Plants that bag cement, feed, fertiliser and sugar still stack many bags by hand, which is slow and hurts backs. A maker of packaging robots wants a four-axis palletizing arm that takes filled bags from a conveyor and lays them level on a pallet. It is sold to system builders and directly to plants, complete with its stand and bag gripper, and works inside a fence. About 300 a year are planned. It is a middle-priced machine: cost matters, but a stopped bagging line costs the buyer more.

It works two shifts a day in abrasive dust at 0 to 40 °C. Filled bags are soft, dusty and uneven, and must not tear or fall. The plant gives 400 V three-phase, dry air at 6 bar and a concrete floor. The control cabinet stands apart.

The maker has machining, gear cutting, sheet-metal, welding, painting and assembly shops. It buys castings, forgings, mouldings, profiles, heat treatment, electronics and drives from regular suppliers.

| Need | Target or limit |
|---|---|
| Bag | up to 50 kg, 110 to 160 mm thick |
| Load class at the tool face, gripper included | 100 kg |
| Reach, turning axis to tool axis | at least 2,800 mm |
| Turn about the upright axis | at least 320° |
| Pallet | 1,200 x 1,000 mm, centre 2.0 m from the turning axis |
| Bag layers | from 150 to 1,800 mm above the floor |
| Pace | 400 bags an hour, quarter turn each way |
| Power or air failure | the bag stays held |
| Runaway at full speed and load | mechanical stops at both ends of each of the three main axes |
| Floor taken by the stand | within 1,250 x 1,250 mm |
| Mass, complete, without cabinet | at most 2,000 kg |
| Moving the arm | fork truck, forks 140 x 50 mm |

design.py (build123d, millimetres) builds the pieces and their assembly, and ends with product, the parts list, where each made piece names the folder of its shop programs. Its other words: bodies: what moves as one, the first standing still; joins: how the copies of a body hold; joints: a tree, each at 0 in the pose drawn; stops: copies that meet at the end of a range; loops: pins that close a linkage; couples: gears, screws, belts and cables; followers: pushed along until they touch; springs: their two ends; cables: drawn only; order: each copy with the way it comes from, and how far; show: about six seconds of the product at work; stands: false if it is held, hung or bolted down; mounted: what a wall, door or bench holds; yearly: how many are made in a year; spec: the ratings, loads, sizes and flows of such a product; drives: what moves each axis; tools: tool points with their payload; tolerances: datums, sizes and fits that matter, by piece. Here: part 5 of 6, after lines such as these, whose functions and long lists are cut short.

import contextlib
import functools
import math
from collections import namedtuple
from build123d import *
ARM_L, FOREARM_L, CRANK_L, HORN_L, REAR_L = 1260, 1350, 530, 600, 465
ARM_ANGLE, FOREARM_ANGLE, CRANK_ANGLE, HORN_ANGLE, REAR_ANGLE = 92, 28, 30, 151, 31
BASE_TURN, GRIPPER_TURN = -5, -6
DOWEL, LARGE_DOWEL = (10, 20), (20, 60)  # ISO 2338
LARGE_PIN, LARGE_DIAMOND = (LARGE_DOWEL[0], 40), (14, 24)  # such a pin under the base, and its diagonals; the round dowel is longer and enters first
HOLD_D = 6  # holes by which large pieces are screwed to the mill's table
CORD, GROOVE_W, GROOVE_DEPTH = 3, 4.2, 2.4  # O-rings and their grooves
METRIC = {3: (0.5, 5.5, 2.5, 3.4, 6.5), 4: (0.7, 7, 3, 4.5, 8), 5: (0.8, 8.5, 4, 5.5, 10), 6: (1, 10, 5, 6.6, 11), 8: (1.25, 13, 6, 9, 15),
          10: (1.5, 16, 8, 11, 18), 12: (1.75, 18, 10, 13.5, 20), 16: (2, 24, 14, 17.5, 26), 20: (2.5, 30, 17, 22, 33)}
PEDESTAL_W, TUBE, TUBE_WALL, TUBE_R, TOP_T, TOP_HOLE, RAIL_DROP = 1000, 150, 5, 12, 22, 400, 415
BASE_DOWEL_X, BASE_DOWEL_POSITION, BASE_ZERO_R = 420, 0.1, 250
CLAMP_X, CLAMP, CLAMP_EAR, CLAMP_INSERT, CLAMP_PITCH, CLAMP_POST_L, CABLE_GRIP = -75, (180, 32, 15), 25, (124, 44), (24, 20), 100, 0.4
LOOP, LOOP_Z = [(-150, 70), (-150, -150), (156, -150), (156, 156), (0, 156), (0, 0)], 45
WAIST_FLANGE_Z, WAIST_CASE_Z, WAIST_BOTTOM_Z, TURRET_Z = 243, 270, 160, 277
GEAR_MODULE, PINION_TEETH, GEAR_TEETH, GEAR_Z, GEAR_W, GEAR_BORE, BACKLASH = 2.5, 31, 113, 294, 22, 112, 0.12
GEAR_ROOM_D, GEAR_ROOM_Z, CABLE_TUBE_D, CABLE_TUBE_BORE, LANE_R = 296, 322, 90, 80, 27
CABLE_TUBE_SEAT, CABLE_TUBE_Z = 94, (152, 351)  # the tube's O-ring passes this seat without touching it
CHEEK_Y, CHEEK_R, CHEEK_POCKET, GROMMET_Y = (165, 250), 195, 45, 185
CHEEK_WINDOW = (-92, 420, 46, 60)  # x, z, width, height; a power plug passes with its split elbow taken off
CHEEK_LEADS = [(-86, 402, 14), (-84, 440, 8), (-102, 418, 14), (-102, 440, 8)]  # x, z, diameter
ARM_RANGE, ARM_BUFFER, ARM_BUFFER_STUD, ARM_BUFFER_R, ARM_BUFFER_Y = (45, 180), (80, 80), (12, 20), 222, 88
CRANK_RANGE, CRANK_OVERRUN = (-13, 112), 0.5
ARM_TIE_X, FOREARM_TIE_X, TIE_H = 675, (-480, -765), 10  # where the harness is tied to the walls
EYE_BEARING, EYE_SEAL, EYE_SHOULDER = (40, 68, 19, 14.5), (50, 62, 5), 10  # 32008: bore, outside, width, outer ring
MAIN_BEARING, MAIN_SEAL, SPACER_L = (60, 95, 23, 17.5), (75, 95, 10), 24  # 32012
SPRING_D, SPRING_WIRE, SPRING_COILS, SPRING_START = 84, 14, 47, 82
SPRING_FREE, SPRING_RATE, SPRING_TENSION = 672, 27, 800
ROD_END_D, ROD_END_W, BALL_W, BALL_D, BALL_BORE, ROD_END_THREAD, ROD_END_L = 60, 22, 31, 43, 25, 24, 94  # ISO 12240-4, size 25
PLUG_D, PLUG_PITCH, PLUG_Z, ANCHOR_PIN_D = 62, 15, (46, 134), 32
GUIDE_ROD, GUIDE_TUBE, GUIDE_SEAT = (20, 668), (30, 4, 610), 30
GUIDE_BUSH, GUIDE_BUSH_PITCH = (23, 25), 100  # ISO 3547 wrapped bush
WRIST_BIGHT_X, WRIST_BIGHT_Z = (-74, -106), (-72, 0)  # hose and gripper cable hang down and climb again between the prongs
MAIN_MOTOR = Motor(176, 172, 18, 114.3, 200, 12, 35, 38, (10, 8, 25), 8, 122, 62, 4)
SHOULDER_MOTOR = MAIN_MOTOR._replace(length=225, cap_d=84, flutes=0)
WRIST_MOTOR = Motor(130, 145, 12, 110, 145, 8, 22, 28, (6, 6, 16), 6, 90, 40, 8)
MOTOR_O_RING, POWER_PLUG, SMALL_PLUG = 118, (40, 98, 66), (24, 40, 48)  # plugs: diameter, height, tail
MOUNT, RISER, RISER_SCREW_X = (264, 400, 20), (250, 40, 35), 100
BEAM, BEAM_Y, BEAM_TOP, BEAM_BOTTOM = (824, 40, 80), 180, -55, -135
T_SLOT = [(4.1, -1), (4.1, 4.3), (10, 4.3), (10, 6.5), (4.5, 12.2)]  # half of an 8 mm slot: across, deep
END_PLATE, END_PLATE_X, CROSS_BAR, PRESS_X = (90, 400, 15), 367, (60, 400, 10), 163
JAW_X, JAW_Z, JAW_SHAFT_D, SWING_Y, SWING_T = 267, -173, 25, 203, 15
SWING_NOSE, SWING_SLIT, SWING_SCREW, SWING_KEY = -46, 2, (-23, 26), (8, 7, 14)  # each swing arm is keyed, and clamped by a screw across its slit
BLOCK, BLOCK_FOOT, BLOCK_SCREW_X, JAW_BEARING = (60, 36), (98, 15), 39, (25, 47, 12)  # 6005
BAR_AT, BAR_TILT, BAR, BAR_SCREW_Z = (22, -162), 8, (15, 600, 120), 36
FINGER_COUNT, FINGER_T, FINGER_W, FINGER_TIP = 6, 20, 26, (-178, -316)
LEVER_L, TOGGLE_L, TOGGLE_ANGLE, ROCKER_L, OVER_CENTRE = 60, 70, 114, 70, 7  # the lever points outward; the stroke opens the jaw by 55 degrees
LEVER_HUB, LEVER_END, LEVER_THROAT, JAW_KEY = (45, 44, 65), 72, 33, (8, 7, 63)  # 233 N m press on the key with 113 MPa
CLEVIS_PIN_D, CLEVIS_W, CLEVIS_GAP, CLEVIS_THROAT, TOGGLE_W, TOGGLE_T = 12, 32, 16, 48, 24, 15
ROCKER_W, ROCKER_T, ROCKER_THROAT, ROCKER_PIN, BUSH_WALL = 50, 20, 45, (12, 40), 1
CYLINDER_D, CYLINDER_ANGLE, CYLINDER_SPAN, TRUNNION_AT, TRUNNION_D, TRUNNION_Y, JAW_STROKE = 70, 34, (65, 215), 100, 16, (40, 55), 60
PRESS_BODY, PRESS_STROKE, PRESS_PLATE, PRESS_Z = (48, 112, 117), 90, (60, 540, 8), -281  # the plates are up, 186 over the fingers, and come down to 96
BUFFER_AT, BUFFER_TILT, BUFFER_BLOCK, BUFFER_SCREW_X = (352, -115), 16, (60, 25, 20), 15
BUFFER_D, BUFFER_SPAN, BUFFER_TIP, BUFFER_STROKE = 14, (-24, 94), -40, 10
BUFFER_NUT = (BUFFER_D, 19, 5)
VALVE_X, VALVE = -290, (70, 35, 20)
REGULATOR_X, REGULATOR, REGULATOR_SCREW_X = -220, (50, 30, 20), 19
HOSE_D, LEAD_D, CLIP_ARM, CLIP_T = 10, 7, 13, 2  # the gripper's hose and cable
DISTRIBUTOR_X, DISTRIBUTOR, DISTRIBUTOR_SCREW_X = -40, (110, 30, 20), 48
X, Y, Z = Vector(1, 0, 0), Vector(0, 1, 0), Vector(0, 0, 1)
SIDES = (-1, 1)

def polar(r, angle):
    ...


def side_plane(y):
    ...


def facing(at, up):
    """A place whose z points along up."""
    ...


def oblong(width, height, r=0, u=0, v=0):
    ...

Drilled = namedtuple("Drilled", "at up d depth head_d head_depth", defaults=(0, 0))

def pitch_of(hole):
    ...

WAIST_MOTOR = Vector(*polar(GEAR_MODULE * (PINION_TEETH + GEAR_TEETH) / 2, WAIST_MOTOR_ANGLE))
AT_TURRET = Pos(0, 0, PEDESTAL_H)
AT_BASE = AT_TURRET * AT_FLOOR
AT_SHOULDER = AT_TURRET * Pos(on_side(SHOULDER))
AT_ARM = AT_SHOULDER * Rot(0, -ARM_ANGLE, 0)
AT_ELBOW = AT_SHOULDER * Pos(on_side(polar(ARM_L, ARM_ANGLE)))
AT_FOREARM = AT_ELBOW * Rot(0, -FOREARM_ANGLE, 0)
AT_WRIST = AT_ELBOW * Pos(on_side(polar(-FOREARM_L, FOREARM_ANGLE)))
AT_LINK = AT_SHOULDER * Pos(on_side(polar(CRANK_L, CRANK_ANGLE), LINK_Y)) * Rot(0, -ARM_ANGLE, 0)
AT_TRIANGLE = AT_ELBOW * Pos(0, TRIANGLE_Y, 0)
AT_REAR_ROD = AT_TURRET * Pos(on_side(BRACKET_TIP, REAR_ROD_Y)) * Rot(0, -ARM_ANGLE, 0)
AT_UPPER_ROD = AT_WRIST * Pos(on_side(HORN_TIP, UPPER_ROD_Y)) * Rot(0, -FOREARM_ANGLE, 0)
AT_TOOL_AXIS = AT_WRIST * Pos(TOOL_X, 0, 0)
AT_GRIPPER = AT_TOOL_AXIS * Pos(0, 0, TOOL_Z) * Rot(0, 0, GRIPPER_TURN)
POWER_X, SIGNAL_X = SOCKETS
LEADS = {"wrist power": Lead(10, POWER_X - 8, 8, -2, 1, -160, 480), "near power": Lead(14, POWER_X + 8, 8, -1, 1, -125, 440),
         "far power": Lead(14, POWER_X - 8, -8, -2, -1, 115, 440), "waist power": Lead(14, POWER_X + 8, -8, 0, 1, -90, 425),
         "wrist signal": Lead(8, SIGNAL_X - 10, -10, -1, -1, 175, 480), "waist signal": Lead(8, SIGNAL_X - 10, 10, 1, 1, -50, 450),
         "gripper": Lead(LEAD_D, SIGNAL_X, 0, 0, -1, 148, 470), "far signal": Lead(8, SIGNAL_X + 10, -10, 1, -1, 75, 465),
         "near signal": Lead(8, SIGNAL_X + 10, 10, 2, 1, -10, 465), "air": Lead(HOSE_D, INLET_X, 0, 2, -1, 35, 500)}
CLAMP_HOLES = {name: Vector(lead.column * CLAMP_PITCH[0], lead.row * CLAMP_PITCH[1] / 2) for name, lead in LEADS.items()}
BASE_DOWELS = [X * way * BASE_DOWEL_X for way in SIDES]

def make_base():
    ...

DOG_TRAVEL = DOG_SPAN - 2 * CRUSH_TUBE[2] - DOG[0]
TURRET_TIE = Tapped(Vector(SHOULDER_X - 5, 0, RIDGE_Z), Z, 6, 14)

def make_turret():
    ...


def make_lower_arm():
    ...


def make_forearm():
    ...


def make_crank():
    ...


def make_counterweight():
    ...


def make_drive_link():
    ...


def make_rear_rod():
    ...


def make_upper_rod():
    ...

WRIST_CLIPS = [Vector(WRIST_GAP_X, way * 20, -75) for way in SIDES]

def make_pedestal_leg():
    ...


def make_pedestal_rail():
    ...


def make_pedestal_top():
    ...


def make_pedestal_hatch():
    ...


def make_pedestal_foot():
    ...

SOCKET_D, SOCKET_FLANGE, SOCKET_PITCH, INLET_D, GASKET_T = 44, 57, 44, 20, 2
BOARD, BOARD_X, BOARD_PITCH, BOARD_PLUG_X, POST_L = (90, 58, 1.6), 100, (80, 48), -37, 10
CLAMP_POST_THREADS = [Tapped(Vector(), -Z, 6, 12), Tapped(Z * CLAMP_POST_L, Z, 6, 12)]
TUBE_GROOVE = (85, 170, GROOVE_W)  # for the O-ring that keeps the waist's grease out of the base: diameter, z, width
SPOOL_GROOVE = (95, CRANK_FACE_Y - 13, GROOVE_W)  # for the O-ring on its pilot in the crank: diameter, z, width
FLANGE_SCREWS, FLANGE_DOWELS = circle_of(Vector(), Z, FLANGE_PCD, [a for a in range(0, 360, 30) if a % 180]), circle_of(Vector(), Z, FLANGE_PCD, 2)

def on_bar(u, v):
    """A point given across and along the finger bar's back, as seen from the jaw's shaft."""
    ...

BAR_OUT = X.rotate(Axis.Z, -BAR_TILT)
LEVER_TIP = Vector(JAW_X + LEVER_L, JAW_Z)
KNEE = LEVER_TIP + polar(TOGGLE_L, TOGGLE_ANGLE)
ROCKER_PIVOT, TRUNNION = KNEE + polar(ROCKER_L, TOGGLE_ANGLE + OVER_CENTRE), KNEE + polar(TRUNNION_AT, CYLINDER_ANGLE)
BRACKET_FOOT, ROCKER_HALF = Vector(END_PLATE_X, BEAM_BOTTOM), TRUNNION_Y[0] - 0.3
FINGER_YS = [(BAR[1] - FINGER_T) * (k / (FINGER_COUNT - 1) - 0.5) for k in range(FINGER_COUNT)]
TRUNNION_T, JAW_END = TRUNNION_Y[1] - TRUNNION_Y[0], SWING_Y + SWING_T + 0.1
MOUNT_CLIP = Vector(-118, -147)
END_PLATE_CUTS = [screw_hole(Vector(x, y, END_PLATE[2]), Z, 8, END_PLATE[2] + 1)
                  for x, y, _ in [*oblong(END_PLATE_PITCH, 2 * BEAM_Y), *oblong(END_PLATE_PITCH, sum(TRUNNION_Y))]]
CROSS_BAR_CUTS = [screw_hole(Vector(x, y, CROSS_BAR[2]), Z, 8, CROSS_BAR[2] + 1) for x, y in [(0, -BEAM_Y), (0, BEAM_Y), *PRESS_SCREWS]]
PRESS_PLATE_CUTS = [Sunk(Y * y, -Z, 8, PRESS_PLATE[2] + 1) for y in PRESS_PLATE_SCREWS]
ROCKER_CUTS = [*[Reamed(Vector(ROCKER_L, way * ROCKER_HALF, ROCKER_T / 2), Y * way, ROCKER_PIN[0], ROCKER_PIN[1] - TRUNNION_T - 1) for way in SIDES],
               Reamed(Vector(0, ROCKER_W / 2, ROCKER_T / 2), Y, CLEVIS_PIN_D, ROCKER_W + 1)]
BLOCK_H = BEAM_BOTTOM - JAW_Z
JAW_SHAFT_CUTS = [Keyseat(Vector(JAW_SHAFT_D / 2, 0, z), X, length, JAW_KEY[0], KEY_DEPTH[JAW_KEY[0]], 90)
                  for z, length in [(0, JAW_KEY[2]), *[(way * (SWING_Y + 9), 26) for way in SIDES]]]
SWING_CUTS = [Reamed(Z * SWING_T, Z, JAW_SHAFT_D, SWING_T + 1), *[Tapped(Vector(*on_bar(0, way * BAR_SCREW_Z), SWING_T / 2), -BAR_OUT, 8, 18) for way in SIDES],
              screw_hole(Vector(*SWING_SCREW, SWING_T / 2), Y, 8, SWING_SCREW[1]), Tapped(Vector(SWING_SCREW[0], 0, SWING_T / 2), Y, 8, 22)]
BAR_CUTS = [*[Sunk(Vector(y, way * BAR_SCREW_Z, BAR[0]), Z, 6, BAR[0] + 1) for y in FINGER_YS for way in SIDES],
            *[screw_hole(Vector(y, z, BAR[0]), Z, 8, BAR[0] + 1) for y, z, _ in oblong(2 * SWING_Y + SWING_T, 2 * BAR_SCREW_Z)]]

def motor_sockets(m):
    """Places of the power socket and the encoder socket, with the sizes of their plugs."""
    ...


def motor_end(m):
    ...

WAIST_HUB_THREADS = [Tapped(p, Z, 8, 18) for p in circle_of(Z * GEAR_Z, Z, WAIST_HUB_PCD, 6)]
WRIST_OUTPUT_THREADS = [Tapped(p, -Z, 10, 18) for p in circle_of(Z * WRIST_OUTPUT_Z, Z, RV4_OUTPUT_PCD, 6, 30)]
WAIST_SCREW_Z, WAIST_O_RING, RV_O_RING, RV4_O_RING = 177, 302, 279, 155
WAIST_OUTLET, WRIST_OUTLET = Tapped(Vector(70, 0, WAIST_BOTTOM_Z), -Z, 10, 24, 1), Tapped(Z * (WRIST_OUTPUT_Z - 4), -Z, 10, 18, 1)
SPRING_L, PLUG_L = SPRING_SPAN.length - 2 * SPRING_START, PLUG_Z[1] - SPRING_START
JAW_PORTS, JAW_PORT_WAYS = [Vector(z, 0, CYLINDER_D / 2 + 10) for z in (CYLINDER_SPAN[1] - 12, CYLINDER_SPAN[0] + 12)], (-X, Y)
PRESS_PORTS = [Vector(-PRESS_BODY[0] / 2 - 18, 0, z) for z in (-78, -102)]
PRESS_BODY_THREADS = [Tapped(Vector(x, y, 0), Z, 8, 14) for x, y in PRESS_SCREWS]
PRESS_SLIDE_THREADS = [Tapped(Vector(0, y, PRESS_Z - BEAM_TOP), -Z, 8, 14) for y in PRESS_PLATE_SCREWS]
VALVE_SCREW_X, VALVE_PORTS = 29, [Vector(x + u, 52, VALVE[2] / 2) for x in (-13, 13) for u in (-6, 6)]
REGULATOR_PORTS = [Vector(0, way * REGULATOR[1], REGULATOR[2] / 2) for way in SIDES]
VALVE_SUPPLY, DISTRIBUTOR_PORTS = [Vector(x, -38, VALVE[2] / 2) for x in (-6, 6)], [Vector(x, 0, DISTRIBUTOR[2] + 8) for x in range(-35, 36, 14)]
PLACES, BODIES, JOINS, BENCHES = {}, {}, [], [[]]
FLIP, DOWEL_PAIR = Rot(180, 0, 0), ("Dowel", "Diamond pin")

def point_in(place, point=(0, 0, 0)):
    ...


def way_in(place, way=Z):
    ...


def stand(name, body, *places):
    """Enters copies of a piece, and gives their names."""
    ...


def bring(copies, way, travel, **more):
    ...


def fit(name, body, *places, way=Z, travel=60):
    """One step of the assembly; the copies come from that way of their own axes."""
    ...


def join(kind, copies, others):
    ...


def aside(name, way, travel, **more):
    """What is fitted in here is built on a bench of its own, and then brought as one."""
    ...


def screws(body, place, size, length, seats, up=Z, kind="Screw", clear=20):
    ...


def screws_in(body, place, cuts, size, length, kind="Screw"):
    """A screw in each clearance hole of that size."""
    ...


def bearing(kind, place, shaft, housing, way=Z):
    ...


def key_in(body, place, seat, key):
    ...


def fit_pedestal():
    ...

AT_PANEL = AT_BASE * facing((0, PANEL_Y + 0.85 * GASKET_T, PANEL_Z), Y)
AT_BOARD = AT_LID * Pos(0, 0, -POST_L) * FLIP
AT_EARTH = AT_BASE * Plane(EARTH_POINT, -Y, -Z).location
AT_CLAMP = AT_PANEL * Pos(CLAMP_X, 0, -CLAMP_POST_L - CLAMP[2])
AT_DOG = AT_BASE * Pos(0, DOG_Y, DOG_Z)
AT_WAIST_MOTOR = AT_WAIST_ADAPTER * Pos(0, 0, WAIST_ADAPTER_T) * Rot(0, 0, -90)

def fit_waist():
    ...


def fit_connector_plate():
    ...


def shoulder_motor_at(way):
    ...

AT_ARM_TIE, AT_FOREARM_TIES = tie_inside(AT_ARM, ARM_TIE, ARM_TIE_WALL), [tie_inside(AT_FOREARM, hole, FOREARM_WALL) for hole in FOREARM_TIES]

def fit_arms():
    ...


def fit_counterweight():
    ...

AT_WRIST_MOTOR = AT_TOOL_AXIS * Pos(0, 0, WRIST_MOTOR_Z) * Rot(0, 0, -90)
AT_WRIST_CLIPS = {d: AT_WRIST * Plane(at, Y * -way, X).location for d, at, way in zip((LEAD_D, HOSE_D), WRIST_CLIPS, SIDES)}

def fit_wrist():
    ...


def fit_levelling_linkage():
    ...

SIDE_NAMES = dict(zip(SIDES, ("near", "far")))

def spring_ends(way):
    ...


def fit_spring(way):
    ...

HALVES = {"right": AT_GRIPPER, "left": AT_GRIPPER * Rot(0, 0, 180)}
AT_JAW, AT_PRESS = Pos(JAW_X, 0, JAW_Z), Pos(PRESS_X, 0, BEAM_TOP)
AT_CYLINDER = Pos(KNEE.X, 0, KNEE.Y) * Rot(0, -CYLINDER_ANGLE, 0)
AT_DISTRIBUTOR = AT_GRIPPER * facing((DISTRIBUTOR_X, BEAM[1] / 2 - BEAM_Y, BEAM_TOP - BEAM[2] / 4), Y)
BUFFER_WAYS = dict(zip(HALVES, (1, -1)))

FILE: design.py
AT_BUFFERS = {side: AT_GRIPPER * Pos(way * BUFFER_AT[0], -BEAM_Y - (BEAM[1] + BUFFER_BLOCK[1]) / 2, BUFFER_AT[1]) * Rot(0, 0, 90 - 90 * way) * Rot(0, BUFFER_TILT, 0)
              for side, way in BUFFER_WAYS.items()}
AT_REGULATOR = AT_GRIPPER * Pos(REGULATOR_X, BEAM_Y, BEAM_TOP)
AT_GRIPPER_CLIPS = {HOSE_D: AT_GRIPPER * Plane(MOUNT_CLIP, -Y, Z).location,
                    LEAD_D: AT_GRIPPER * Plane((-30, -BEAM_Y - BEAM[1] / 2, BEAM_TOP - BEAM[2] / 4), Z, -Y).location}
AT_VALVES = [AT_GRIPPER * Pos(VALVE_X, way * BEAM_Y, BEAM_TOP) * Rot(0, 0, 90 + 90 * way) for way in SIDES]


def fit_jaw(side, half, to_beam):
    body, jaw = f"{side} jaw", half * AT_JAW
    middle = jaw * side_plane(0).location
    bar = middle * Plane(on_bar(-BAR[0], 0), Z, BAR_OUT).location
    with aside(f"{side} jaw shaft", -Z, 60):
        shaft = fit("Jaw shaft", body, middle)
        key_in(body, middle, JAW_SHAFT_CUTS[0], JAW_KEY)
        fit("Jaw lever", body, middle, travel=260)
        fit("Set screw", body, middle * facing(Y * -(JAW_SHAFT_D / 2 + 12), -Y))
        for way in SIDES:
            outward = jaw * facing(Y * way * (BEAM_Y + BLOCK[1] / 2), Y * way)
            block = fit("Bearing block", "gripper", jaw * Rot(0, 0, 90 - 90 * way) * Pos(0, BEAM_Y), way=Y)
            join("press", bearing(6005, outward * Pos(0, 0, -JAW_BEARING[2]), body, "gripper")[1], block)
            fit("Jaw spacer", body, outward)
    to_beam(jaw, 8, BLOCK_FOOT[1], [(x, y, BLOCK_H) for x, y, _ in oblong(2 * BLOCK_SCREW_X, 2 * BEAM_Y)], -Z)
    for way in SIDES:
        end, y = jaw * facing(Y * way * JAW_END, Y * way), way * (SWING_Y + SWING_T / 2)
        arm = jaw * side_plane(y + SWING_T / 2).location
        key_in(body, middle * Pos(0, 0, -y), JAW_SHAFT_CUTS[0], SWING_KEY)
        with aside(f"{side} {SIDE_NAMES[way]} swing arm", way_in(end), 60):
            join("clamp", fit("Swing arm", body, arm), shaft)
            screws_in(body, arm, SWING_CUTS, 8, 45, "Zinc screw")
        fit("Washer", body, end)
        screws(body, end, 8, 20, [Z * 2.5], kind="Zinc screw")
    with aside(f"{side} fingers", way_in(jaw, Y), 650):
        fit("Finger bar", body, bar)
        fit("Finger", body, *[jaw * side_plane(y + FINGER_T / 2).location for y in FINGER_YS], way=-BAR_OUT)
        screws_in(body, bar, BAR_CUTS, 6, 30, "Sunk screw")
    screws(body, bar, 8, 30, [cut.at - Z * BAR[0] for cut in BAR_CUTS if isinstance(cut, Drilled)], -Z)


def fit_toggle(side, half):
    """Cylinder, link and rocker are pinned together between their brackets, and then pinned to the lever."""
    middle, cylinder = half * side_plane(0).location, half * AT_CYLINDER
    link = middle * Pos(LEVER_TIP - Z * (TOGGLE_T / 2)) * Rot(0, 0, TOGGLE_ANGLE)
    rocker = middle * Pos(KNEE) * Rot(0, 0, TOGGLE_ANGLE + OVER_CENTRE) * side_plane(ROCKER_T / 2).location

    def pin(name, body, at, grip):
        fit(name, body, middle * Pos(at), way=-Z)
        fit("E-clip", body, middle * Pos(at + Z * (grip / 2 + 0.12)), way=-X, travel=20)
    with aside(f"{side} toggle", Z, 200):
        bring(stand("Jaw cylinder", f"{side} cylinder", cylinder) + stand("Jaw cylinder rod", f"{side} piston", cylinder), Z, 100)
        with aside(f"{side} link", way_in(link, -X), 40):
            join("press", fit("Toggle link", f"{side} link", link), fit(f"Pivot bush {CLEVIS_PIN_D}", f"{side} link", link, link * Pos(TOGGLE_L, 0)))
        with aside(f"{side} rocker", way_in(rocker, X), 40):
            fork = fit("Toggle rocker", f"{side} rocker", rocker)
            for hole in ROCKER_CUTS[:2]:
                join("press", fit("Rocker pin", f"{side} rocker", rocker * facing(hole.at - hole.up * hole.depth, hole.up)), fork)
        pin("Knee pin", f"{side} rocker", KNEE, ROCKER_W)
        for way in SIDES:
            face = middle * Pos(0, 0, (way * sum(TRUNNION_Y) - TRUNNION_T) / 2)
            with aside(f"{side} {SIDE_NAMES[-way]} bracket", way_in(face, Z * way), 60):
                bracket = fit("Trunnion bracket", "gripper", face * Pos(BRACKET_FOOT))
                for at, d in ((TRUNNION, TRUNNION_D), (ROCKER_PIVOT, ROCKER_PIN[0])):
                    join("press", fit(f"Pivot bush {d}", "gripper", face * Pos(at)), bracket)
    pin("Clevis pin", f"{side} jaw", LEVER_TIP, CLEVIS_W)


def fit_cylinders(side, half, to_beam):
    press, plate = half * AT_PRESS, half * Pos(END_PLATE_X, 0, BEAM_BOTTOM - END_PLATE[2])
    fit_toggle(side, half)
    fit("End plate", "gripper", plate, way=X, travel=110)
    to_beam(plate, 8, END_PLATE[2], [cut.at for cut in END_PLATE_CUTS[:4]], -Z)
    screws("gripper", plate, 8, 30, [cut.at - Z * END_PLATE[2] for cut in END_PLATE_CUTS[4:]], -Z)
    with aside(f"{side} press cylinder", Z, 260):
        fit("Cross bar", "gripper", press)
        bring(stand("Press cylinder", "gripper", press) + stand("Press slide", f"{side} press", press), -Z, 20)
        screws_in("gripper", press, CROSS_BAR_CUTS[2:], 8, 20)
    to_beam(press, 8, CROSS_BAR[2], [Y * way * BEAM_Y for way in SIDES], Z)
    sole = half * Pos(PRESS_X, 0, PRESS_Z - PRESS_PLATE[2])
    fit("Press plate", f"{side} press", sole, way=Y, travel=600)
    screws_in(f"{side} press", sole, PRESS_PLATE_CUTS, 8, 20, "Sunk screw")

def fit_gripper():
    nuts, mount = [], AT_GRIPPER * Pos(0, 0, -MOUNT[2])

    def to_beam(place, size, grip, points, up):
        """Screws through what lies on a beam at those points, each into a slot nut."""
        nuts.extend(stand(f"Slot nut M{size}", "gripper", *[place * facing(Vector(p) - up * T_SLOT[1][1], up) for p in points]))
        screws("gripper", place, size, grip + 10, [Vector(p) + up * grip for p in points], up)
    for name, p in zip(DOWEL_PAIR, FLANGE_DOWELS):
        join("press", fit(name, "gripper", AT_GRIPPER * Pos(p + Z * 10) * FLIP), ["Tool flange-1"])
    with aside("gripper", -Z, 150):
        beams = fit("Beam", "gripper", *[AT_GRIPPER * Pos(0, way * BEAM_Y, (BEAM_TOP + BEAM_BOTTOM) / 2) for way in SIDES])
        bring(nuts, way_in(AT_GRIPPER, X), BEAM[0] + 20)
        for beam, way in zip(beams, SIDES):
            for end in SIDES:
                join("press", fit("Beam cap", "gripper", AT_GRIPPER * facing((end * BEAM[0] / 2, way * BEAM_Y, (BEAM_TOP + BEAM_BOTTOM) / 2), X * end)), [beam])
        fit("Distributor", "gripper", AT_DISTRIBUTOR)
        to_beam(AT_DISTRIBUTOR, 4, DISTRIBUTOR[2], [X * end * DISTRIBUTOR_SCREW_X for end in SIDES], Z)
        for side, half in HALVES.items():
            fit_jaw(side, half, to_beam)
            fit_cylinders(side, half, to_beam)
        for valve in AT_VALVES:
            fit("Valve", "gripper", valve)
            to_beam(valve, 4, VALVE[2], [X * end * VALVE_SCREW_X for end in SIDES], Z)
        join("press", fit("Blanking plug 8", "gripper", AT_VALVES[1] * facing(VALVE_SUPPLY[0], -Y)), ["Valve-2"])  # the fitting's collet holds it
        fit("Regulator", "gripper", AT_REGULATOR)
        to_beam(AT_REGULATOR, 4, REGULATOR[2], [X * end * REGULATOR_SCREW_X for end in SIDES], Z)
        for side, block in AT_BUFFERS.items():
            with aside(f"{side} buffer", way_in(AT_GRIPPER, -Y), 40):
                fit("Buffer block", "gripper", block)
                bring(stand("Shock absorber", "gripper", block) + stand("Shock plunger", f"{side} plunger", block), way_in(block), 60)
                fit("Buffer nut", "gripper", block * FLIP * Pos(0, 0, BUFFER_BLOCK[2] / 2))
            seat = AT_GRIPPER * Pos(BUFFER_WAYS[side] * BUFFER_AT[0], -BEAM_Y - BEAM[1] / 2, BUFFER_AT[1])
            to_beam(seat, 6, BUFFER_BLOCK[1], [X * end * BUFFER_SCREW_X for end in SIDES], -Y)
        fit(f"Clip {LEAD_D}", "gripper", AT_GRIPPER_CLIPS[LEAD_D])
        to_beam(AT_GRIPPER_CLIPS[LEAD_D] * Rot(0, 0, 90), 4, CLIP_T, [Vector()], Z)
        fit("Riser", "gripper", *[AT_GRIPPER * Pos(0, way * BEAM_Y, BEAM_TOP) for way in SIDES])
        fit("Mount plate", "gripper", mount)
        to_beam(AT_GRIPPER, 8, -BEAM_TOP, [(x, y, BEAM_TOP) for x, y, _ in oblong(2 * RISER_SCREW_X, 2 * BEAM_Y)], Z)
        fit(f"Clip {HOSE_D}", "gripper", AT_GRIPPER_CLIPS[HOSE_D])
        screws("gripper", AT_GRIPPER_CLIPS[HOSE_D], 4, 12, [Z * CLIP_T])
    screws("gripper", mount, 10, 35, FLANGE_SCREWS, -Z)


fit_pedestal()
fit_waist()
fit_arms()
fit_counterweight()
fit_wrist()
fit_levelling_linkage()
fit_spring(-1)
fit_spring(1)
fit_connector_plate()
fit_gripper()


# ================================================================ list of pieces
DUCTILE, GREY_IRON, S235, C45, CRMO, ALUMINIUM = "ductile iron", "cast iron", "mild steel S235", "steel C45", "alloy steel 42CrMo4", "aluminium 6061-T6"
PROFILE, RUBBER, SHEET = "aluminium 6063-T6", "rubber NBR", "steel DC01"
RED, BLACK, GREY, WHITE, BLACKENED = "#d81e24 paint", "#1c1c1e paint", "#5d6667 paint", "white paint", "blackened steel"


def made(material, finish, *names):
    return {name: {"folder": name.lower().replace(" ", "_"), "material": material, "finish": finish} for name in names}


def thread(d, pitch, z0, z1, male=True):
    return {"male": male, "d": d, "pitch": pitch, "from": [0, 0, z0], "to": [0, 0, z1]}


def tapped(holes):
    return [{"male": False, "d": h.d, "pitch": pitch_of(h), "from": list(h.at), "to": list(h.at - h.up * h.depth)} for h in holes]


def bought(what, grams, finish="steel", material="steel", **more):
    return {"bought": what, "grams": grams, "finish": finish, "material": material, **more}


def motor_parts(name, m, rating, grams):
    what = f"AC servo motor {rating}, 3000 rpm at most, with short shaft, oil seal, 24 V spring brake, absolute encoder and thermal protector"
    finishes = {"housing": BLACK, "stator": "copper", "rotor": "steel", "bearing": "steel", "brake": BLACKENED, "encoder": "black plastic"}
    parts = {f"{name} motor {part}": bought(what, g, finish) for (part, finish), g in zip(finishes.items(), grams)}
    sockets = [{**thread(plug[0] - 6, 1, 0, 12), "from": point_in(place), "to": point_in(place, Z * 12)} for place, plug in motor_sockets(m)]
    parts[f"{name} motor housing"].update(material="aluminium", threads=sockets)
    parts[f"{name} motor seal"] = bought(what, m.shaft // 2, "black rubber", RUBBER)
    parts[f"{name} motor rotor"]["threads"] = tapped([motor_end(m)])
    return parts


def reducer_parts(name, what, grams, case=BLACKENED, **threads):
    return {f"{name} reducer {part}": bought(what, g, case if part == "case" else BLACKENED, threads=tapped(threads.get(part, []))) for part, g in zip(("case", "carrier", "input"), grams)}


def bearing_parts(kind, what, *grams):
    return {f"{side} ring {kind}": bought(f"{what} {kind}", g) for side, g in zip(("Inner", "Outer"), grams)}


SCREW_KINDS = [("Screw", "ISO4762", BLACKENED), ("Red screw", "ISO4762", RED), ("Zinc screw", "ISO4762", "zinc steel"),
               ("Sunk screw", "ISO10642", BLACKENED), ("Red sunk screw", "ISO10642", RED)]
WAIST_RATIO, SHOULDER_RATIO, TOOL_RATIO = 35.6, 129, 57
PIECES = {
    **made(S235, GREY, "Pedestal foot", "Pedestal leg", "Pedestal rail", "Pedestal top", "Pedestal hatch"),
    **made(GREY_IRON, BLACK, "Base"),
    **made(GREY_IRON, RED, "Counterweight"),
    **made(DUCTILE, RED, "Turret", "Lower arm", "Forearm", "Crank", "Drive link", "Rear rod", "Upper rod", "Triangle", "Wrist body", "Shoulder adapter"),
    **made(C45, RED, "Waist adapter", "Eye cover", "Eye ring", "Elbow cap", "Elbow ring", "Wrist cap", "Retaining plate"),
    **made(CRMO, RED, "Rod pin", "Rear pin", "Link pin", "Link sleeve", "Anchor pin", "Spring stud"),
    **made(CRMO, "steel", "Centre gear", "Waist pinion", "Elbow shaft", "Wrist shaft", "Jaw shaft"),
    **made(C45, "steel", "Crank spool", "Seal spacer", "Hub spacer", "Shaft plate"),
    **made(SHEET, "steel", "Eye shim", "Main shim", "Wrist shim"),
    **made(C45, BLACKENED, "Tool flange", "Jaw spacer", "Jaw lever"),
    **made(S235, RED, "Spring plug", "Foot plug", "Guide tube"),
    **made(S235, BLACKENED, "Cable tube", "Toggle link", "Toggle rocker", "Crush tube"),
    **made(CRMO, BLACKENED, "Stop dog", "Stop rail", "Stop block"),
    **made(C45, "chrome", "Guide rod"),
    **made(S235, BLACK, "Connector plate", "Battery lid"),
    **made(S235, "nickel", "Swing arm"),
    **made(RUBBER, "black rubber", "Plate gasket", "Lid gasket"),
    **made("FR4", "green plastic", "Battery board"),
    **made(PROFILE, "aluminium", "Beam"),
    **made(ALUMINIUM, "aluminium", "Mount plate", "Riser", "End plate", "Cross bar", "Press plate", "Bearing block", "Finger bar", "Buffer block", "Harness clamp", "Trunnion bracket"),
    **made(ALUMINIUM, WHITE, "Finger"),
    **motor_parts("Waist", MAIN_MOTOR, "4.4 kW 400 V, 28 N m at 1500 rpm", (6500, 8000, 4600, 370, 2000, 200)),
    **motor_parts("Shoulder", SHOULDER_MOTOR, "5.5 kW 400 V, 35 N m at 1500 rpm", (7800, 11000, 6300, 370, 3000, 200)),
    **motor_parts("Wrist", WRIST_MOTOR, "1.5 kW 400 V, 9.5 N m at 1500 rpm", (2900, 3200, 1700, 150, 750, 200)),
    **reducer_parts("Waist", f"hollow cycloidal reducer, size 320C, ratio {WAIST_RATIO}", (27000, 46500, 6000), carrier=[WAIST_OUTLET], input=WAIST_HUB_THREADS),
    **reducer_parts("Shoulder", f"cycloidal reducer, size 320E, ratio {SHOULDER_RATIO}", (16500, 27400, 400), RED),
    **reducer_parts("Wrist", f"cycloidal reducer, size 40E, ratio {TOOL_RATIO}", (3600, 5550, 150), carrier=[*WRIST_OUTPUT_THREADS, WRIST_OUTLET]),
    **bearing_parts(32008, "taper roller bearing", 185, 95),
    **bearing_parts(32012, "taper roller bearing", 400, 190),
    **bearing_parts(61848, "sealed ball bearing with C3 play,", 1500, 3000),
    **bearing_parts(6210, "sealed ball bearing", 150, 310),
    **{f"{side} ring 6005": {"bought": "BEARING 6005"} for side in ("Inner", "Outer")},
    **{name: {"bought": name.replace(kind, standard), "finish": finish} for name in PLACES for kind, standard, finish in SCREW_KINDS if name.startswith(kind + " M")},
    **{f"O-ring {bore}": {"bought": f"ORING {bore}x{CORD}"} for bore in (TUBE_GROOVE[0], SPOOL_GROOVE[0], MOTOR_O_RING, RV4_O_RING, RV_O_RING, WAIST_O_RING)},
    **{"Key {}x{}x{}".format(*key): bought("parallel key DIN 6885 A {}x{}x{}".format(*key), g) for key, g in ((MAIN_MOTOR.key, 14), (JAW_KEY, 27), (WRIST_MOTOR.key, 4))},
    "Key {}x{}x{}".format(*SWING_KEY): bought("parallel key DIN 6885 B {}x{}x{}".format(*SWING_KEY), 6),
    **{f"Slot nut M{d}": bought(f"slot nut 8, M{d}", 11, "zinc steel", threads=[thread(d, METRIC[d][0], 0, -7.2, False)]) for d in (4, 6, 8)},
    **{f"Clip {d}": bought(f"cushioned cable clip DIN 3016, {d} mm", 5, "black rubber") for d in (LEAD_D, HOSE_D)},
    **{f"Blanking plug {d}": bought(f"push-in blanking plug, {d} mm", 1, "black plastic", "PA6") for d in (HOLD_D, 8)},
    "Eye seal": bought("shaft seal DIN 3760 {}x{}x{} NBR".format(*EYE_SEAL), 12, "black rubber", RUBBER),
    "Main seal": bought("shaft seal DIN 3760 {}x{}x{} NBR".format(*MAIN_SEAL), 40, "black rubber", RUBBER),
    "Set screw": {"bought": "ISO4026 M6x12"},
    "Dowel": {"bought": "ISO2338 {}x{}".format(*DOWEL)},
    **{name: bought("diamond dowel pin {}x{}, hardened and ground, shank s6, head 0.06 under size".format(*size), grams)
       for name, size, grams in (("Diamond pin", DOWEL, 10), ("Large diamond pin", LARGE_PIN, 75))},
    "Large dowel": {"bought": "ISO2338 {}x{}".format(*LARGE_DOWEL)},
    "E-clip": {"bought": "DIN6799 9"},
    "Washer": bought("washer 8.4x30x2.5", 13, "zinc steel"),
    "Circlip": bought("circlip DIN 471 25x1.2", 2, BLACKENED, "spring steel", flexible=True),
    "Clevis pin": bought("clevis pin 12x36 with groove", 36, "zinc steel"),
    "Knee pin": bought("clevis pin 12x54 with groove", 52, "zinc steel"),
    "Rocker pin": {"bought": "ISO2338 {}x{}".format(*ROCKER_PIN)},
    **{f"Pivot bush {d}": bought(f"wrapped bush ISO 3547 {d}x{d + 2 * BUSH_WALL}x{TOGGLE_T}, steel lined with PTFE", g) for d, g in ((CLEVIS_PIN_D, 5), (TRUNNION_D, 6))},
    "Grease nipple": bought("grease nipple DIN 71412 A M10x1, with cap", 8, RED, threads=[thread(10, 1, 0, -5.5)]),
    "Outlet plug": bought("screw plug DIN 906 M10x1", 4, RED, threads=[thread(10, 1, 0, -8)]),
    "Hub plug": bought("screw plug DIN 906 M12x1.5", 7, BLACKENED, threads=[thread(12, 1.5, 0, -10)]),
    "Flush nipple": bought("flush grease nipple DIN 3405 A M6", 2, "zinc steel", threads=[thread(6, 1, 0, -6)]),
    "Cheek plug": bought("hexagon screw plug DIN 910 M14x1.5", 28, BLACKENED, threads=[thread(14, 1.5, 0, -10)]),
    "Guide bush": bought(f"wrapped bush ISO 3547 {GUIDE_ROD[0]}x{GUIDE_BUSH[0]}x{GUIDE_BUSH[1]}, bronze lined with PTFE", 19, "brass", "phosphor bronze"),
    "Beam cap": bought("end cap for slotted profile {}x{}".format(*BEAM[1:]), 14, "black plastic", "PA6"),
    "Cable tie": bought("cable tie 4.8x160", 1, "black plastic", "PA6"),
    "Harness tie": bought("cable tie 9x180 on a cushioned cradle with M6 stud", 9, "black plastic", "PA6", threads=[thread(6, 1, 0, -10)]),
    **{trim: bought(f"rubber edge trim for a wall of 10, {length} long", length // 20, "black rubber", RUBBER) for trim, length in (("Edge trim", 280), ("Outlet trim", 400))},
    "Tube bush": bought(f"push-in cable bush for a hole of {CABLE_TUBE_BORE}", 22, "black plastic", "PA6"),
    "Tube grommet": bought(f"split cable grommet for a hole of {CABLE_TUBE_BORE}, for ten cables", 110, "black rubber", RUBBER),
    "Clamp insert": bought("split cable grommet {}x{}, for ten cables".format(*CLAMP_INSERT), 80, "black rubber", RUBBER),
    "Clamp post": bought(f"hexagon standoff M6x{CLAMP_POST_L}, female at both ends", 62, "zinc steel", threads=tapped(CLAMP_POST_THREADS)),
    "Earth terminal": bought("ring terminal 6 mm2, M6, with serrated washer", 5, "nickel", "brass"),
    "Cheek grommet": bought("split cable grommet {}x{}, for four cables".format(*CHEEK_WINDOW[2:]), 55, "black rubber", RUBBER),
    "Bumper": bought("rubber buffer 40x16 with M8 stud", 45, "black rubber", "rubber NR", threads=[thread(8, 1.25, 0, -20)]),
    "Arm buffer": bought("polyurethane buffer {}x{}, 95 Shore A, with steel end plates and M12 stud".format(*ARM_BUFFER), 850, "black rubber", "TPU",
                         threads=[thread(ARM_BUFFER_STUD[0], 1.75, 0, -ARM_BUFFER_STUD[1])]),
    "Harness grommet": bought("split cable grommet for a hole of 84", 170, "black rubber", RUBBER),
    "Board post": bought("hexagon standoff M3x10, male and female", 2, "brass", "brass", threads=[thread(3, 0.5, 0, -4), thread(3, 0.5, POST_L, POST_L - 7, False)]),
    "Power socket": bought("circular panel socket, shell 32, 24 poles 500 V 41 A", 130, BLACK, "aluminium"),
    "Signal socket": bought("circular panel socket, shell 32, 54 poles 250 V 13 A", 120, BLACK, "aluminium"),
    "Air inlet": bought("bulkhead push-in fitting for 10 mm hose, M20x1.5", 60, "nickel", "brass", threads=[thread(INLET_D, 1.5, 0, -22)]),
    "Balance spring": bought(f"tension spring {SPRING_WIRE}x{SPRING_D}, {SPRING_FREE} free, {SPRING_RATE} N/mm, initial tension {SPRING_TENSION} N, for screwed plugs, "
                             "of 54SiCr6 shot-peened while stretched", 12500, RED, "spring steel",
                             threads=[thread(PLUG_D, PLUG_PITCH, 0, PLUG_L + 2, False), thread(PLUG_D, PLUG_PITCH, SPRING_L, SPRING_L - PLUG_L - 2, False)]),
    "Rod end": bought("rod end ISO 12240-4, size 25, M24x2", 420, RED, threads=[thread(ROD_END_THREAD, 2, 32, ROD_END_L)]),
    "Rod end ball": bought("rod end ISO 12240-4, size 25, M24x2", 180),
    "Rod end nut": {"bought": "ISO4035 M24x2", "finish": RED},
    "Jaw cylinder": bought(f"air cylinder 63x{JAW_STROKE} with rear end lock, trunnions, clevis and reed switches", 1300, "aluminium", "aluminium"),
    "Jaw cylinder rod": bought(f"air cylinder 63x{JAW_STROKE} with rear end lock, trunnions, clevis and reed switches", 750),
    "Press cylinder": bought(f"guided air cylinder 32x{PRESS_STROKE} with lengthened rods and reed switches", 1250, "aluminium", "aluminium", threads=tapped(PRESS_BODY_THREADS)),
    "Press slide": bought(f"guided air cylinder 32x{PRESS_STROKE} with lengthened rods and reed switches", 1350, threads=tapped(PRESS_SLIDE_THREADS)),
    "Valve": bought("5/2 solenoid valve 24 V 3 W, G1/4, bistable, with both pilots at one end, fittings and silencers", 310, BLACK, "aluminium"),
    "Distributor": bought("sensor and valve distributor, six M8 sockets, 24 V 4 A", 90, "black plastic", "PA6"),
    "Power plug": bought("angled circular plug, shell 24, 7 poles 500 V 46 A", 330, BLACK, "aluminium", threads=[thread(POWER_PLUG[0] - 6, 1, 0, 13, False)]),
    "Small plug": bought("angled circular plug, shell 14, 500 V 20 A", 90, BLACK, "aluminium", threads=[thread(SMALL_PLUG[0] - 6, 1, 0, 13, False)]),
    "Regulator": bought("miniature air regulator G1/8, locked at 2 bar, with fittings", 90, BLACK, "aluminium"),
    "Shock absorber": bought(f"shock absorber M14x1.5, stroke {BUFFER_STROKE}, with return spring", 90, BLACKENED, threads=[thread(BUFFER_D, 1.5, *BUFFER_SPAN[::-1])]),
    "Shock plunger": bought(f"shock absorber M14x1.5, stroke {BUFFER_STROKE}, with return spring", 10, BLACKENED),
    "Buffer nut": bought("lock nut M14x1.5", 6, BLACKENED, threads=[thread(BUFFER_D, 1.5, 0, BUFFER_NUT[2], False)]),
}


# ================================================================ joints and drives
def hinge(name, on, moves, place, axis=-Y, **more):
    return {"name": name, "type": "hinge", "on": on, "moves": moves, "at": point_in(place), "axis": way_in(place, axis), **more}


def slide(name, on, moves, place, axis, span):
    return {**hinge(name, on, moves, place, axis), "type": "slide", "range": span}


def loop(body, other, place):
    return {"between": [body, other], "at": point_in(place), "axis": way_in(place, Y)}


WAIST_ZERO = 90 + BASE_TURN  # the arm points to the base's front, away from the connector plate
# Shoulder and crank each have their whole range, but not at once: the controller keeps the lower arm 25 to 160 degrees
# ahead of the crank, so that the linkage never folds. "after" gives one such pose for each
JOINTS = [
    hinge("waist", "base", "turret", AT_TURRET * Pos(0, 0, WAIST_FLANGE_Z), Z, range=[WAIST_ZERO - 180, WAIST_ZERO + 180]),
    slide("stop dog", "base", "stop dog", AT_DOG, -X, [0, DOG_TRAVEL]),
    hinge("shoulder", "turret", "lower arm", AT_SHOULDER, range=[end - ARM_ANGLE for end in ARM_RANGE], after={"crank": -10}),
    hinge("crank", "turret", "crank", AT_SHOULDER, range=[end - CRANK_ANGLE for end in CRANK_RANGE], after={"shoulder": 45}),
    hinge("elbow", "lower arm", "forearm", AT_ELBOW),
    hinge("link pivot", "crank", "drive link", AT_LINK),
    hinge("triangle pivot", "forearm", "triangle", AT_TRIANGLE),
    hinge("rear rod pivot", "turret", "rear rod", AT_REAR_ROD),
    hinge("wrist pivot", "forearm", "wrist", AT_WRIST),
    hinge("upper rod pivot", "wrist", "upper rod", AT_UPPER_ROD),
    hinge("tool", "wrist", "gripper", AT_GRIPPER, Z, range=[-360, 360]),
    hinge("centre gear", "turret", "centre gear", AT_TURRET * Pos(0, 0, GEAR_Z), Z),
    hinge("waist rotor", "turret", "waist rotor", AT_WAIST_MOTOR, Z),
    hinge("shoulder rotor", "turret", "shoulder rotor", shoulder_motor_at(1), -Z),
    hinge("crank rotor", "turret", "crank rotor", shoulder_motor_at(-1), Z),
    hinge("tool rotor", "wrist", "tool rotor", AT_WRIST_MOTOR, Z),
]
LOOPS = [loop("drive link", "forearm", AT_LINK * Pos(ARM_L, 0)), loop("rear rod", "triangle", AT_REAR_ROD * Pos(ARM_L, 0)), loop("upper rod", "triangle", AT_UPPER_ROD * Pos(FOREARM_L, 0))]
COUPLES = [
    {"follows": "centre gear", "drive": "waist", "ratio": -WAIST_RATIO, "between": ["Waist reducer input-1", "Waist reducer carrier-1"], "unit": True},
    {"follows": "waist rotor", "drive": "centre gear", "ratio": -GEAR_TEETH / PINION_TEETH, "between": ["Waist pinion-1", "Centre gear-1"]},
    {"follows": "shoulder rotor", "drive": "shoulder", "ratio": SHOULDER_RATIO, "between": ["Shoulder reducer input-1", "Shoulder reducer carrier-1"], "unit": True},
    {"follows": "crank rotor", "drive": "crank", "ratio": SHOULDER_RATIO, "between": ["Shoulder reducer input-2", "Shoulder reducer carrier-2"], "unit": True},
    {"follows": "tool rotor", "drive": "tool", "ratio": TOOL_RATIO, "between": ["Wrist reducer input-1", "Wrist reducer carrier-1"], "unit": True},
]
# Each rating is within its reducer's, and within what its motor gives through the gearing at 80%.
# With a bag, the shoulder holds up to 5,810 N m, or 3,080 with its springs; the crank holds up to 1,550 with its counterweight.
DRIVES = [
    {"joint": "waist", "by": ["Waist motor stator-1", "Waist motor rotor-1"], "rated": 2400, "peak": 6500, "speed": 135, "brake": True},
    {"joint": "shoulder", "by": ["Shoulder motor stator-1", "Shoulder motor rotor-1"], "rated": 3100, "peak": 7800, "speed": 136, "brake": True},
    {"joint": "crank", "by": ["Shoulder motor stator-2", "Shoulder motor rotor-2"], "rated": 3100, "peak": 7800, "speed": 136, "brake": True},
    {"joint": "tool", "by": ["Wrist motor stator-1", "Wrist motor rotor-1"], "rated": 360, "peak": 1000, "speed": 315, "brake": True},
]
SPRINGS, STOPS = [], [{"joint": "stop dog", "at": end, "between": ["Stop dog-1", tube]} for end, tube in ((0, "Crush tube-2"), (DOG_TRAVEL, "Crush tube-1"))]
FOLLOWERS = [{"joint": "stop dog", "between": ["Stop dog-1", "Turret-1"], "pushed": True}]
for k, (way, side) in enumerate(SIDE_NAMES.items(), 1):
    foot, head = spring_ends(way)
    JOINTS += [hinge(f"{side} spring pivot", "turret", f"{side} spring foot", foot), slide(f"{side} spring guide", f"{side} spring foot", f"{side} spring head", foot, Z, [-4, 230])]
    LOOPS.append(loop(f"{side} spring head", "lower arm", head))
    SPRINGS.append({"copy": f"Balance spring-{k}", "from": [f"{side} spring foot", point_in(foot, Z * SPRING_START)], "to": [f"{side} spring head", point_in(head, Z * SPRING_START)]})
for k, (side, half) in enumerate(HALVES.items(), 1):
    JOINTS += [hinge(f"{side} trunnion", "gripper", f"{side} cylinder", half * Pos(TRUNNION.X, 0, TRUNNION.Y)),
               slide(f"{side} jaw stroke", f"{side} cylinder", f"{side} piston", half * AT_CYLINDER, -X, [0, JAW_STROKE]),
               hinge(f"{side} jaw", "gripper", f"{side} jaw", half * AT_JAW),
               hinge(f"{side} rocker", "gripper", f"{side} rocker", half * Pos(ROCKER_PIVOT.X, 0, ROCKER_PIVOT.Y)),
               hinge(f"{side} knee", f"{side} rocker", f"{side} link", half * AT_CYLINDER),
               slide(f"{side} press", "gripper", f"{side} press", half * AT_PRESS, -Z, [0, PRESS_STROKE])]
    LOOPS += [loop(f"{side} piston", f"{side} rocker", half * AT_CYLINDER), loop(f"{side} link", f"{side} jaw", half * Pos(LEVER_TIP.X, 0, LEVER_TIP.Y))]
    for joint, stroke, pair, newtons in ((f"{side} jaw stroke", JAW_STROKE, [f"Jaw cylinder-{k}", f"Jaw cylinder rod-{k}"], (1680, 1870)),
                                         (f"{side} press", PRESS_STROKE, [f"Press cylinder-{k}", f"Press slide-{k}"], (120, 160))):
        DRIVES.append({"joint": joint, "by": pair, "rated": newtons[0], "peak": newtons[1], "speed": 300})
        STOPS += [{"joint": joint, "at": end, "between": pair} for end in (0, stroke)]
    JOINTS.append(slide(f"{side} buffer", "gripper", f"{side} plunger", AT_BUFFERS[side], Z, [0, BUFFER_STROKE]))
    STOPS += [{"joint": f"{side} buffer", "at": end, "between": [f"Shock absorber-{k}", f"Shock plunger-{k}"]} for end in (0, BUFFER_STROKE)]
    FOLLOWERS.append({"joint": f"{side} buffer", "between": [f"Shock plunger-{k}", f"Swing arm-{3 * k - 2}"], "toward": -1})


# ================================================================ cables and hoses
# Supply, from the control cabinet, which is left out:
#   400 V three-phase from four servo drives, through the power socket: waist 11 A (33 A peak), shoulder and crank 14 A (40 A peak) each
#     on 4 x 4 mm2, tool 4 A (12 A peak) on 4 x 1 mm2. Each has an earth core for its motor; the earth lead bonds the base to the socket.
#   24 V 5 A from the brake relays, on a pair in each power cable: 1.3 A for each large brake, 0.7 A for the wrist's.
#   5 V 0.2 A from each drive's encoder input, through the signal socket and that motor's encoder cable, which also carries its thermistor.
#   3.6 V 0.4 mA from the battery board's two fused cells, through the battery lead to the encoder cables, keeps the turn counts.
#   24 V 1 A from the I/O board, through the gripper cable and the distributor: four outputs for the valves, eight inputs for the reed switches.
#     The signal socket so has 43 of its 54 poles in use: six and a screen for each encoder cable, fourteen and a screen for the gripper.
#   Air at 6 bar from the cabinet's filter and its lockable dump and soft-start valve, through the inlet and the blue hose to the near valve, which works
#     the jaws, and on through the relieving regulator, at 2 bar, to the far one, which works the press plates. Without current both valves stay as they are.
# The stop buttons on cabinet and pendant open a two-channel safety relay, which cuts the drives, drops the brakes and dumps the air.
#   No check valve lies in the line, so all four cylinders are then vented; a shut jaw stays shut on its bag, for its toggle is past centre.
CABLES, HOSE = [], "#1747b5 plastic"


def on(body, place, *points):
    return [(body, Vector(point_in(place, p))) for p in points]


def lay(d, *runs, finish="black rubber"):
    """A cable along straight runs, with each corner rounded as widely as its neighbours allow."""
    bodies, points = zip(*(corner for run in runs for corner in run))
    legs = [b - a for a, b in zip(points, points[1:])]
    bends = [0, *(math.tan(math.radians(a.get_angle(b)) / 2) + 0.01 for a, b in zip(legs, legs[1:])), 0]
    radii = [leg.length / (a + b) for leg, a, b in zip(legs, bends, bends[1:])]
    through = [(bodies[0], points[0], legs[0])]
    for k in range(1, len(legs)):
        reach = bends[k] * min(radii[k - 1:k + 1])
        through += [(bodies[k], points[k] + leg.normalized() * way * reach, leg) for way, leg in zip(SIDES, legs[k - 1:])]
    through.append((bodies[-1], points[-1], legs[-1]))
    held = [stop for stop in through if stop[0]]
    held = held[:1] + [b for a, b in zip(held, held[1:]) if (b[1] - a[1]).length > 0.5]
    CABLES.append({"d": d, "finish": finish, "through": [[body, [round(v, 2) for v in at], [round(v, 4) for v in leg.normalized()]] for body, at, leg in held]})


def plug_in(m, body, motor, *tails):
    """Screws on a motor's two plugs, with their tails those ways, and gives the last run of each one's cable."""
    runs = []
    for (socket, plug), tail in zip(motor_sockets(m), tails):
        place = Plane(point_in(motor * socket), tail, way_in(motor * socket)).location
        fit("Power plug" if plug == POWER_PLUG else "Small plug", body, place, travel=20)
        runs.append(on(body, place, (2.1 * plug[2], 0, plug[1]), (plug[2], 0, plug[1])))
    return runs


def round_the_base(lane):
    """The corners of the loop for the line that takes that lane of the cable tube."""
    corners = [Vector(*corner) for corner in LOOP]
    lefts = [X, *(Z.cross((b - a).normalized()) for a, b in zip(corners, corners[1:]))]
    turn = [corner + (a + b) * (lane.X / (1 + a.dot(b))) for corner, a, b in zip(corners, lefts, lefts[1:])]
    return [corner + Z * (LOOP_Z + lane.Y) for corner in (*turn, lane)]


def up_the_waist(name):
    """From its pole through the clamp, round the base, and up its lane in the cable tube through the grommet. Between the two the lines lie loose in one
    braided sleeve, untwisted at the waist's zero. They are drawn fast to the base, and without sleeve and twist"""
    lead = LEADS[name]
    pole, lane = Vector(lead.u, lead.v, -14), Vector(*polar(LANE_R, lead.angle))
    return (on("base", AT_PANEL, pole, pole - Z * 20) + on("base", AT_CLAMP, *[CLAMP_HOLES[name] + Z * z for z in (CLAMP[2] + 24, CLAMP[2] + 3, -3, -60)])
            + on("base", AT_BASE, *round_the_base(lane.rotate(Axis.Z, -BASE_TURN))) + on("base", AT_TURRET, lane + Z * CABLE_TUBE_Z[0])
            + on("turret", AT_TURRET, lane + Z * (CABLE_TUBE_Z[1] + 6), lane + Z * lead.height))


def through_the_cheek(way, lead):
    x, z, _ = CHEEK_LEADS[lead]
    return on("turret", AT_TURRET, *[(x, way * (GROMMET_Y + y), z) for y in (-120, -12, 12, 120)])


def through_clip(body, place, d, *ys):
    return on(body, place, *[(CLIP_ARM, y, CLIP_T + d / 2) for y in ys])


def through_tie(body, place, y, *xs):
    return on(body, place, *[(x, y * Plane(place).y_dir.Y, TIE_H) for x in xs])


AT_CABLE_TIES = [AT_FOREARM * Pos(-1180, 0, 92 - TIE_H) * Rot(0, -3, 0) * Pos(x, 0, 0) for x in (60, -60)]


def along_the_arm(y):
    """Round the crank's hub, inside lower arm and forearm, and out over the wrist's hub. It is tied or gripped on both sides of each joint, with a bight
    between that gives the joint its slack. The bights are drawn fast to their arms, and without their braided sleeves"""
    return (on("turret", AT_TURRET, (-120, y, 500)) + through_tie("turret", AT_TURRET * Pos(TURRET_TIE.at), y, 60, 12, -12, -70) + on(None, AT_SHOULDER, (-142, y, -110))
            + on("lower arm", AT_ARM, (110, y, 140), (320, y, 190), (345, y, 10), (435, y, 10), (460, y, 150), (550, y, 150)) + through_tie("lower arm", AT_ARM_TIE, y, -90, -12, 12, 70)
            + on("lower arm", AT_ARM, (900, y, 62), (990, y, 62), (1090, y, 62)) + on(None, AT_FOREARM, (-130, y, -40))
            + on("forearm", AT_FOREARM, (-155, y, 145), (20, y, 150), (20, y, 240), (-260, y, 225))
            + [point for tie in AT_FOREARM_TIES for point in through_tie("forearm", tie, y, 50, 12, -12, -50)] + on("forearm", AT_FOREARM, (-925, y, 75))
            + through_tie("forearm", AT_CABLE_TIES[0], y, 90, 6) + through_tie("forearm", AT_CABLE_TIES[1], y, -6, -50))

def lay_motor_cables():
    runs = plug_in(MAIN_MOTOR, "turret", AT_WAIST_MOTOR, -Z, X - Z * 1.5)
    lay(14, up_the_waist("waist power"), through_the_cheek(-1, 0), on("turret", AT_TURRET, (-20, -367, 305)), runs[0])
    lay(8, up_the_waist("waist signal"), through_the_cheek(-1, 1), on("turret", AT_TURRET, (-20, -335, 320), (WAIST_MOTOR.X + 45, -320, 390)), runs[1])
    for way, side in SIDE_NAMES.items():
        runs = plug_in(SHOULDER_MOTOR, "turret", shoulder_motor_at(way), X, X)
        lay(14, up_the_waist(f"{side} power"), through_the_cheek(way, 2), on("turret", AT_TURRET, (-80, way * 405, 445)), runs[0])
        lay(8, up_the_waist(f"{side} signal"), through_the_cheek(way, 3), on("turret", AT_TURRET, (-125, way * 440, 490)), runs[1])
    runs = plug_in(WRIST_MOTOR, "wrist", AT_WRIST_MOTOR, X, X - Z * 0.4)
    bights = [(-84, -42, -48), (-160, -46, -21)], [(-92, -26, -40), (-164, -34, -16)]
    for name, y, bight, run in zip(("wrist power", "wrist signal"), (-16, -5), bights, runs):
        lay(LEADS[name].d, up_the_waist(name), along_the_arm(y), on(None, AT_WRIST, (-62, y - 6, 62)), on("wrist", AT_WRIST, *bight), run)
    # battery lead and earth lead each have a bight, which lets lid and plate come 150 off the base
    lay(4, on("base", AT_BOARD, (BOARD_PLUG_X, 0, BOARD[2]), (BOARD_PLUG_X, 0, 45), (45, 0, 45), (45, 0, 85)),
        on("base", AT_PANEL, (30, 28, -75), (SIGNAL_X, 28, -45), (SIGNAL_X, 17, -28), (SIGNAL_X, 17, -14)))
    lay(5, on("base", AT_EARTH, (22, 0, 4), (125, 0, 4)), on("base", AT_PANEL, (-175, 0, -177), (-175, 0, -85), (POWER_X - 18, 0, -35), (POWER_X - 18, 0, -14)), finish="#9ab81e plastic")


def down_the_wrist(d, y, bight, way, z):
    """A bight between the wrist's prongs gives the slack for the forearm's whole range. From there through a clip, into a loose bight that lets the tool
    turn once each way. Both are drawn fast to the wrist"""
    (down, up), (low, high) = WRIST_BIGHT_X, WRIST_BIGHT_Z
    return (along_the_arm(y) + on(None, AT_WRIST, (down, y - 4, 62)) + on("wrist", AT_WRIST, (down, bight[0], low), (up, bight[1], low), (up, bight[1], high))
            + through_clip("wrist", AT_WRIST_CLIPS[d], d, *[way * v for v in (WRIST_CLIPS[0].Z - high, -8, 8, WRIST_CLIPS[0].Z - z)])
            + on("wrist", AT_TOOL_AXIS, (128, 85, z), (-10, 145, z), (15, 222, z), (160, 115, z), (165, 0, z)))


def lay_gripper_lines():
    near, far = AT_VALVES

    def free(*points):
        return on("gripper", AT_GRIPPER, *points)

    def port(body, place, point, way, length=40):
        return on(body, place, Vector(point) + way * length, point)
    lay(HOSE_D, up_the_waist("air"), down_the_wrist(HOSE_D, 16, (2, 57), 1, -140), on(None, AT_GRIPPER, (150, -160, 28)),
        through_clip("gripper", AT_GRIPPER_CLIPS[HOSE_D], HOSE_D, 70, 8, -8, -80), free((-205, -280, -35)), port("gripper", near, VALVE_SUPPLY[1], -Y, 60), finish=HOSE)
    lay(8, port("gripper", near, VALVE_SUPPLY[0], -Y, 32)[::-1], free((-350, -250, -12), (-290, -40, 0)), port("gripper", AT_REGULATOR, REGULATOR_PORTS[0], -Y, 70), finish=HOSE)
    lay(8, port("gripper", AT_REGULATOR, REGULATOR_PORTS[1], Y, 46)[::-1], port("gripper", far, VALVE_SUPPLY[1], -Y, 38), finish=HOSE)
    to_the_left = free((-325, -65, -12)), []
    to_the_right = free((225, -78, -100), (290, -78, -15)), free((85, -20, -95), (120, 112, -85), (290, 125, -60))
    for k, (jaw, way, press) in enumerate(zip(JAW_PORTS, JAW_PORT_WAYS, PRESS_PORTS)):
        first, second = VALVE_PORTS[3 * k], VALVE_PORTS[1 + k]
        left, right = (port(f"{side} cylinder", HALVES[side] * AT_CYLINDER, jaw + way * 18, way, length) for side, length in (("left", 70 - 40 * k), ("right", 70)))
        y, z = 78 + 12 * k, BEAM_TOP + press.Z
        lay(8, port("gripper", near, VALVE_PORTS[k], Y, 25 + 20 * k)[::-1], to_the_left[k], left, finish=HOSE)
        lay(8, port("gripper", near, VALVE_PORTS[2 + k], Y, 128 - y)[::-1], free((-225, -y, -105), (-40 * k, -y, -185 + 22 * k)), to_the_right[k], right, finish=HOSE)
        left, right = (port("gripper", HALVES[side] * AT_PRESS, press, -X, 50) for side in ("left", "right"))
        lay(6, port("gripper", far, first, Y, 128 - y)[::-1], free((-220, y, z), (-70, y, z)), left, finish=HOSE)
        lay(6, port("gripper", far, second, Y, 120 - y)[::-1], free((-220, y + 8, z + 10), (50, y + 8, z)), right, finish=HOSE)
    lay(LEAD_D, up_the_waist("gripper"), down_the_wrist(LEAD_D, 5, (-14, 22), -1, -153), on(None, AT_GRIPPER, (175, -225, 8)), free((110, -232, -45)),
        through_clip("gripper", AT_GRIPPER_CLIPS[LEAD_D], LEAD_D, -50, -8, 8, 60), free((-160, -214, -22), (-225, -140, 15), (-225, -150, -75)), port("gripper", AT_DISTRIBUTOR, (-DISTRIBUTOR[0] / 2, 0, 10), -X))
    ends = [free((-200, -112, -68), (-228, -118, -52)) + port("gripper", near, (62, 14.5, 10), Y, 20), free((-33, 105, -70), (-352, 110, -70)) + port("gripper", far, (62, 14.5, 10), Y, 20)]
    for way, side in zip(SIDES, ("left", "right")):
        ends += [free((way * 310, -105, -88)) + port(f"{side} cylinder", HALVES[side] * AT_CYLINDER, (CYLINDER_SPAN[0] + 5, -way * (CYLINDER_D / 2 + 1), 0), Y * -way, 25),
                 port("gripper", HALVES[side] * AT_PRESS, (0, -way * PRESS_BODY[1] / 2, -20), Y * -way, 30)]
    for socket, end in zip(DISTRIBUTOR_PORTS, [ends[k] for k in (0, 2, 3, 1, 4, 5)]):
        lay(4, port("gripper", AT_DISTRIBUTOR, socket, Z, 34 - abs(socket.X - 7) * 0.35)[::-1], end)


lay_motor_cables()
lay_gripper_lines()
BENCHES[-1].append({"put": stand("Cable tie", "forearm", *AT_CABLE_TIES), "in_place": "tied"})


def grip(jaws, plates):
    return {f"{side} {joint}": stroke for side in HALVES for joint, stroke in (("jaw stroke", jaws), ("press", plates))}


ON_BAG = 50  # the plates land on a bag 136 thick, and hold it down while the fingers are drawn out from under it
product = {
    "name": "Four-axis bag palletizing robot",
    "yearly": 300,
    "pieces": PIECES,
    "bodies": BODIES,
    "joins": JOINS,
    "joints": JOINTS,
    "stops": STOPS,
    "loops": LOOPS,
    "couples": COUPLES,
    "followers": FOLLOWERS,
    "springs": SPRINGS,
    "drives": DRIVES,
    "tools": [{"on": "Mount plate-1", "at": point_in(AT_GRIPPER, Z * -390), "payload_kg": 50}],  # a bag; with the gripper, the flange carries 108 kg
    "cables": CABLES,
    "order": BENCHES[0],
    "show": [{"move": {"shoulder": 38, "crank": 22, **grip(JAW_STROKE, 0)}, "seconds": 1.2},
             {"move": grip(0, ON_BAG), "seconds": 0.4},
             {"move": {"shoulder": 5, "crank": -15}, "seconds": 0.9},
             {"move": {"waist": 80, "tool": 90, "shoulder": 25, "crank": 5}, "seconds": 1.3},
             {"move": {"shoulder": 62, "crank": 32}, "seconds": 0.9},
             {"move": grip(JAW_STROKE, PRESS_STROKE), "seconds": 0.4},
             {"move": {"waist": 0, "tool": 0, "shoulder": 0, "crank": 0, **grip(0, 0)}, "seconds": 1.4}],
    "tolerances": {name: {"features": [{"at": [p.X, p.Y, TOP_T / 2], "d": LARGE_DOWEL[0], "size": "H7", "position": BASE_DOWEL_POSITION} for p in BASE_DOWELS]}
                   for name in ("Pedestal top", "Base")},
    "stands": False,
    "mounted": [f"Pedestal foot-{k + 1}" for k in range(4)],  # on M20 floor anchors, inside the cell's fence; both are left out
    "spec": {"grams": 1940000},
}


def placed(name, piece):
    return [place * piece for place in PLACES[name]]


if __name__ == "__main__":
    assembly = Compound(children=[
        *placed("Pedestal foot", make_pedestal_foot()),  # Pedestal foot
        *placed("Pedestal leg", make_pedestal_leg()),  # Pedestal leg
        *placed("Pedestal rail", make_pedestal_rail()),  # Pedestal rail
        *placed("Pedestal top", make_pedestal_top()),  # Pedestal top
        *placed("Pedestal hatch", make_pedestal_hatch()),  # Pedestal hatch
        *placed("Base", make_base()),  # Base
        *placed("Counterweight", make_counterweight()),  # Counterweight
        *placed("Turret", make_turret()),  # Turret
        *placed("Lower arm", make_lower_arm()),  # Lower arm
        *placed("Forearm", make_forearm()),  # Forearm
        *placed("Crank", make_crank()),  # Crank
        *placed("Drive link", make_drive_link()),  # Drive link
        *placed("Rear rod", make_rear_rod()),  # Rear rod
        *placed("Upper rod", make_upper_rod()),  # Upper rod
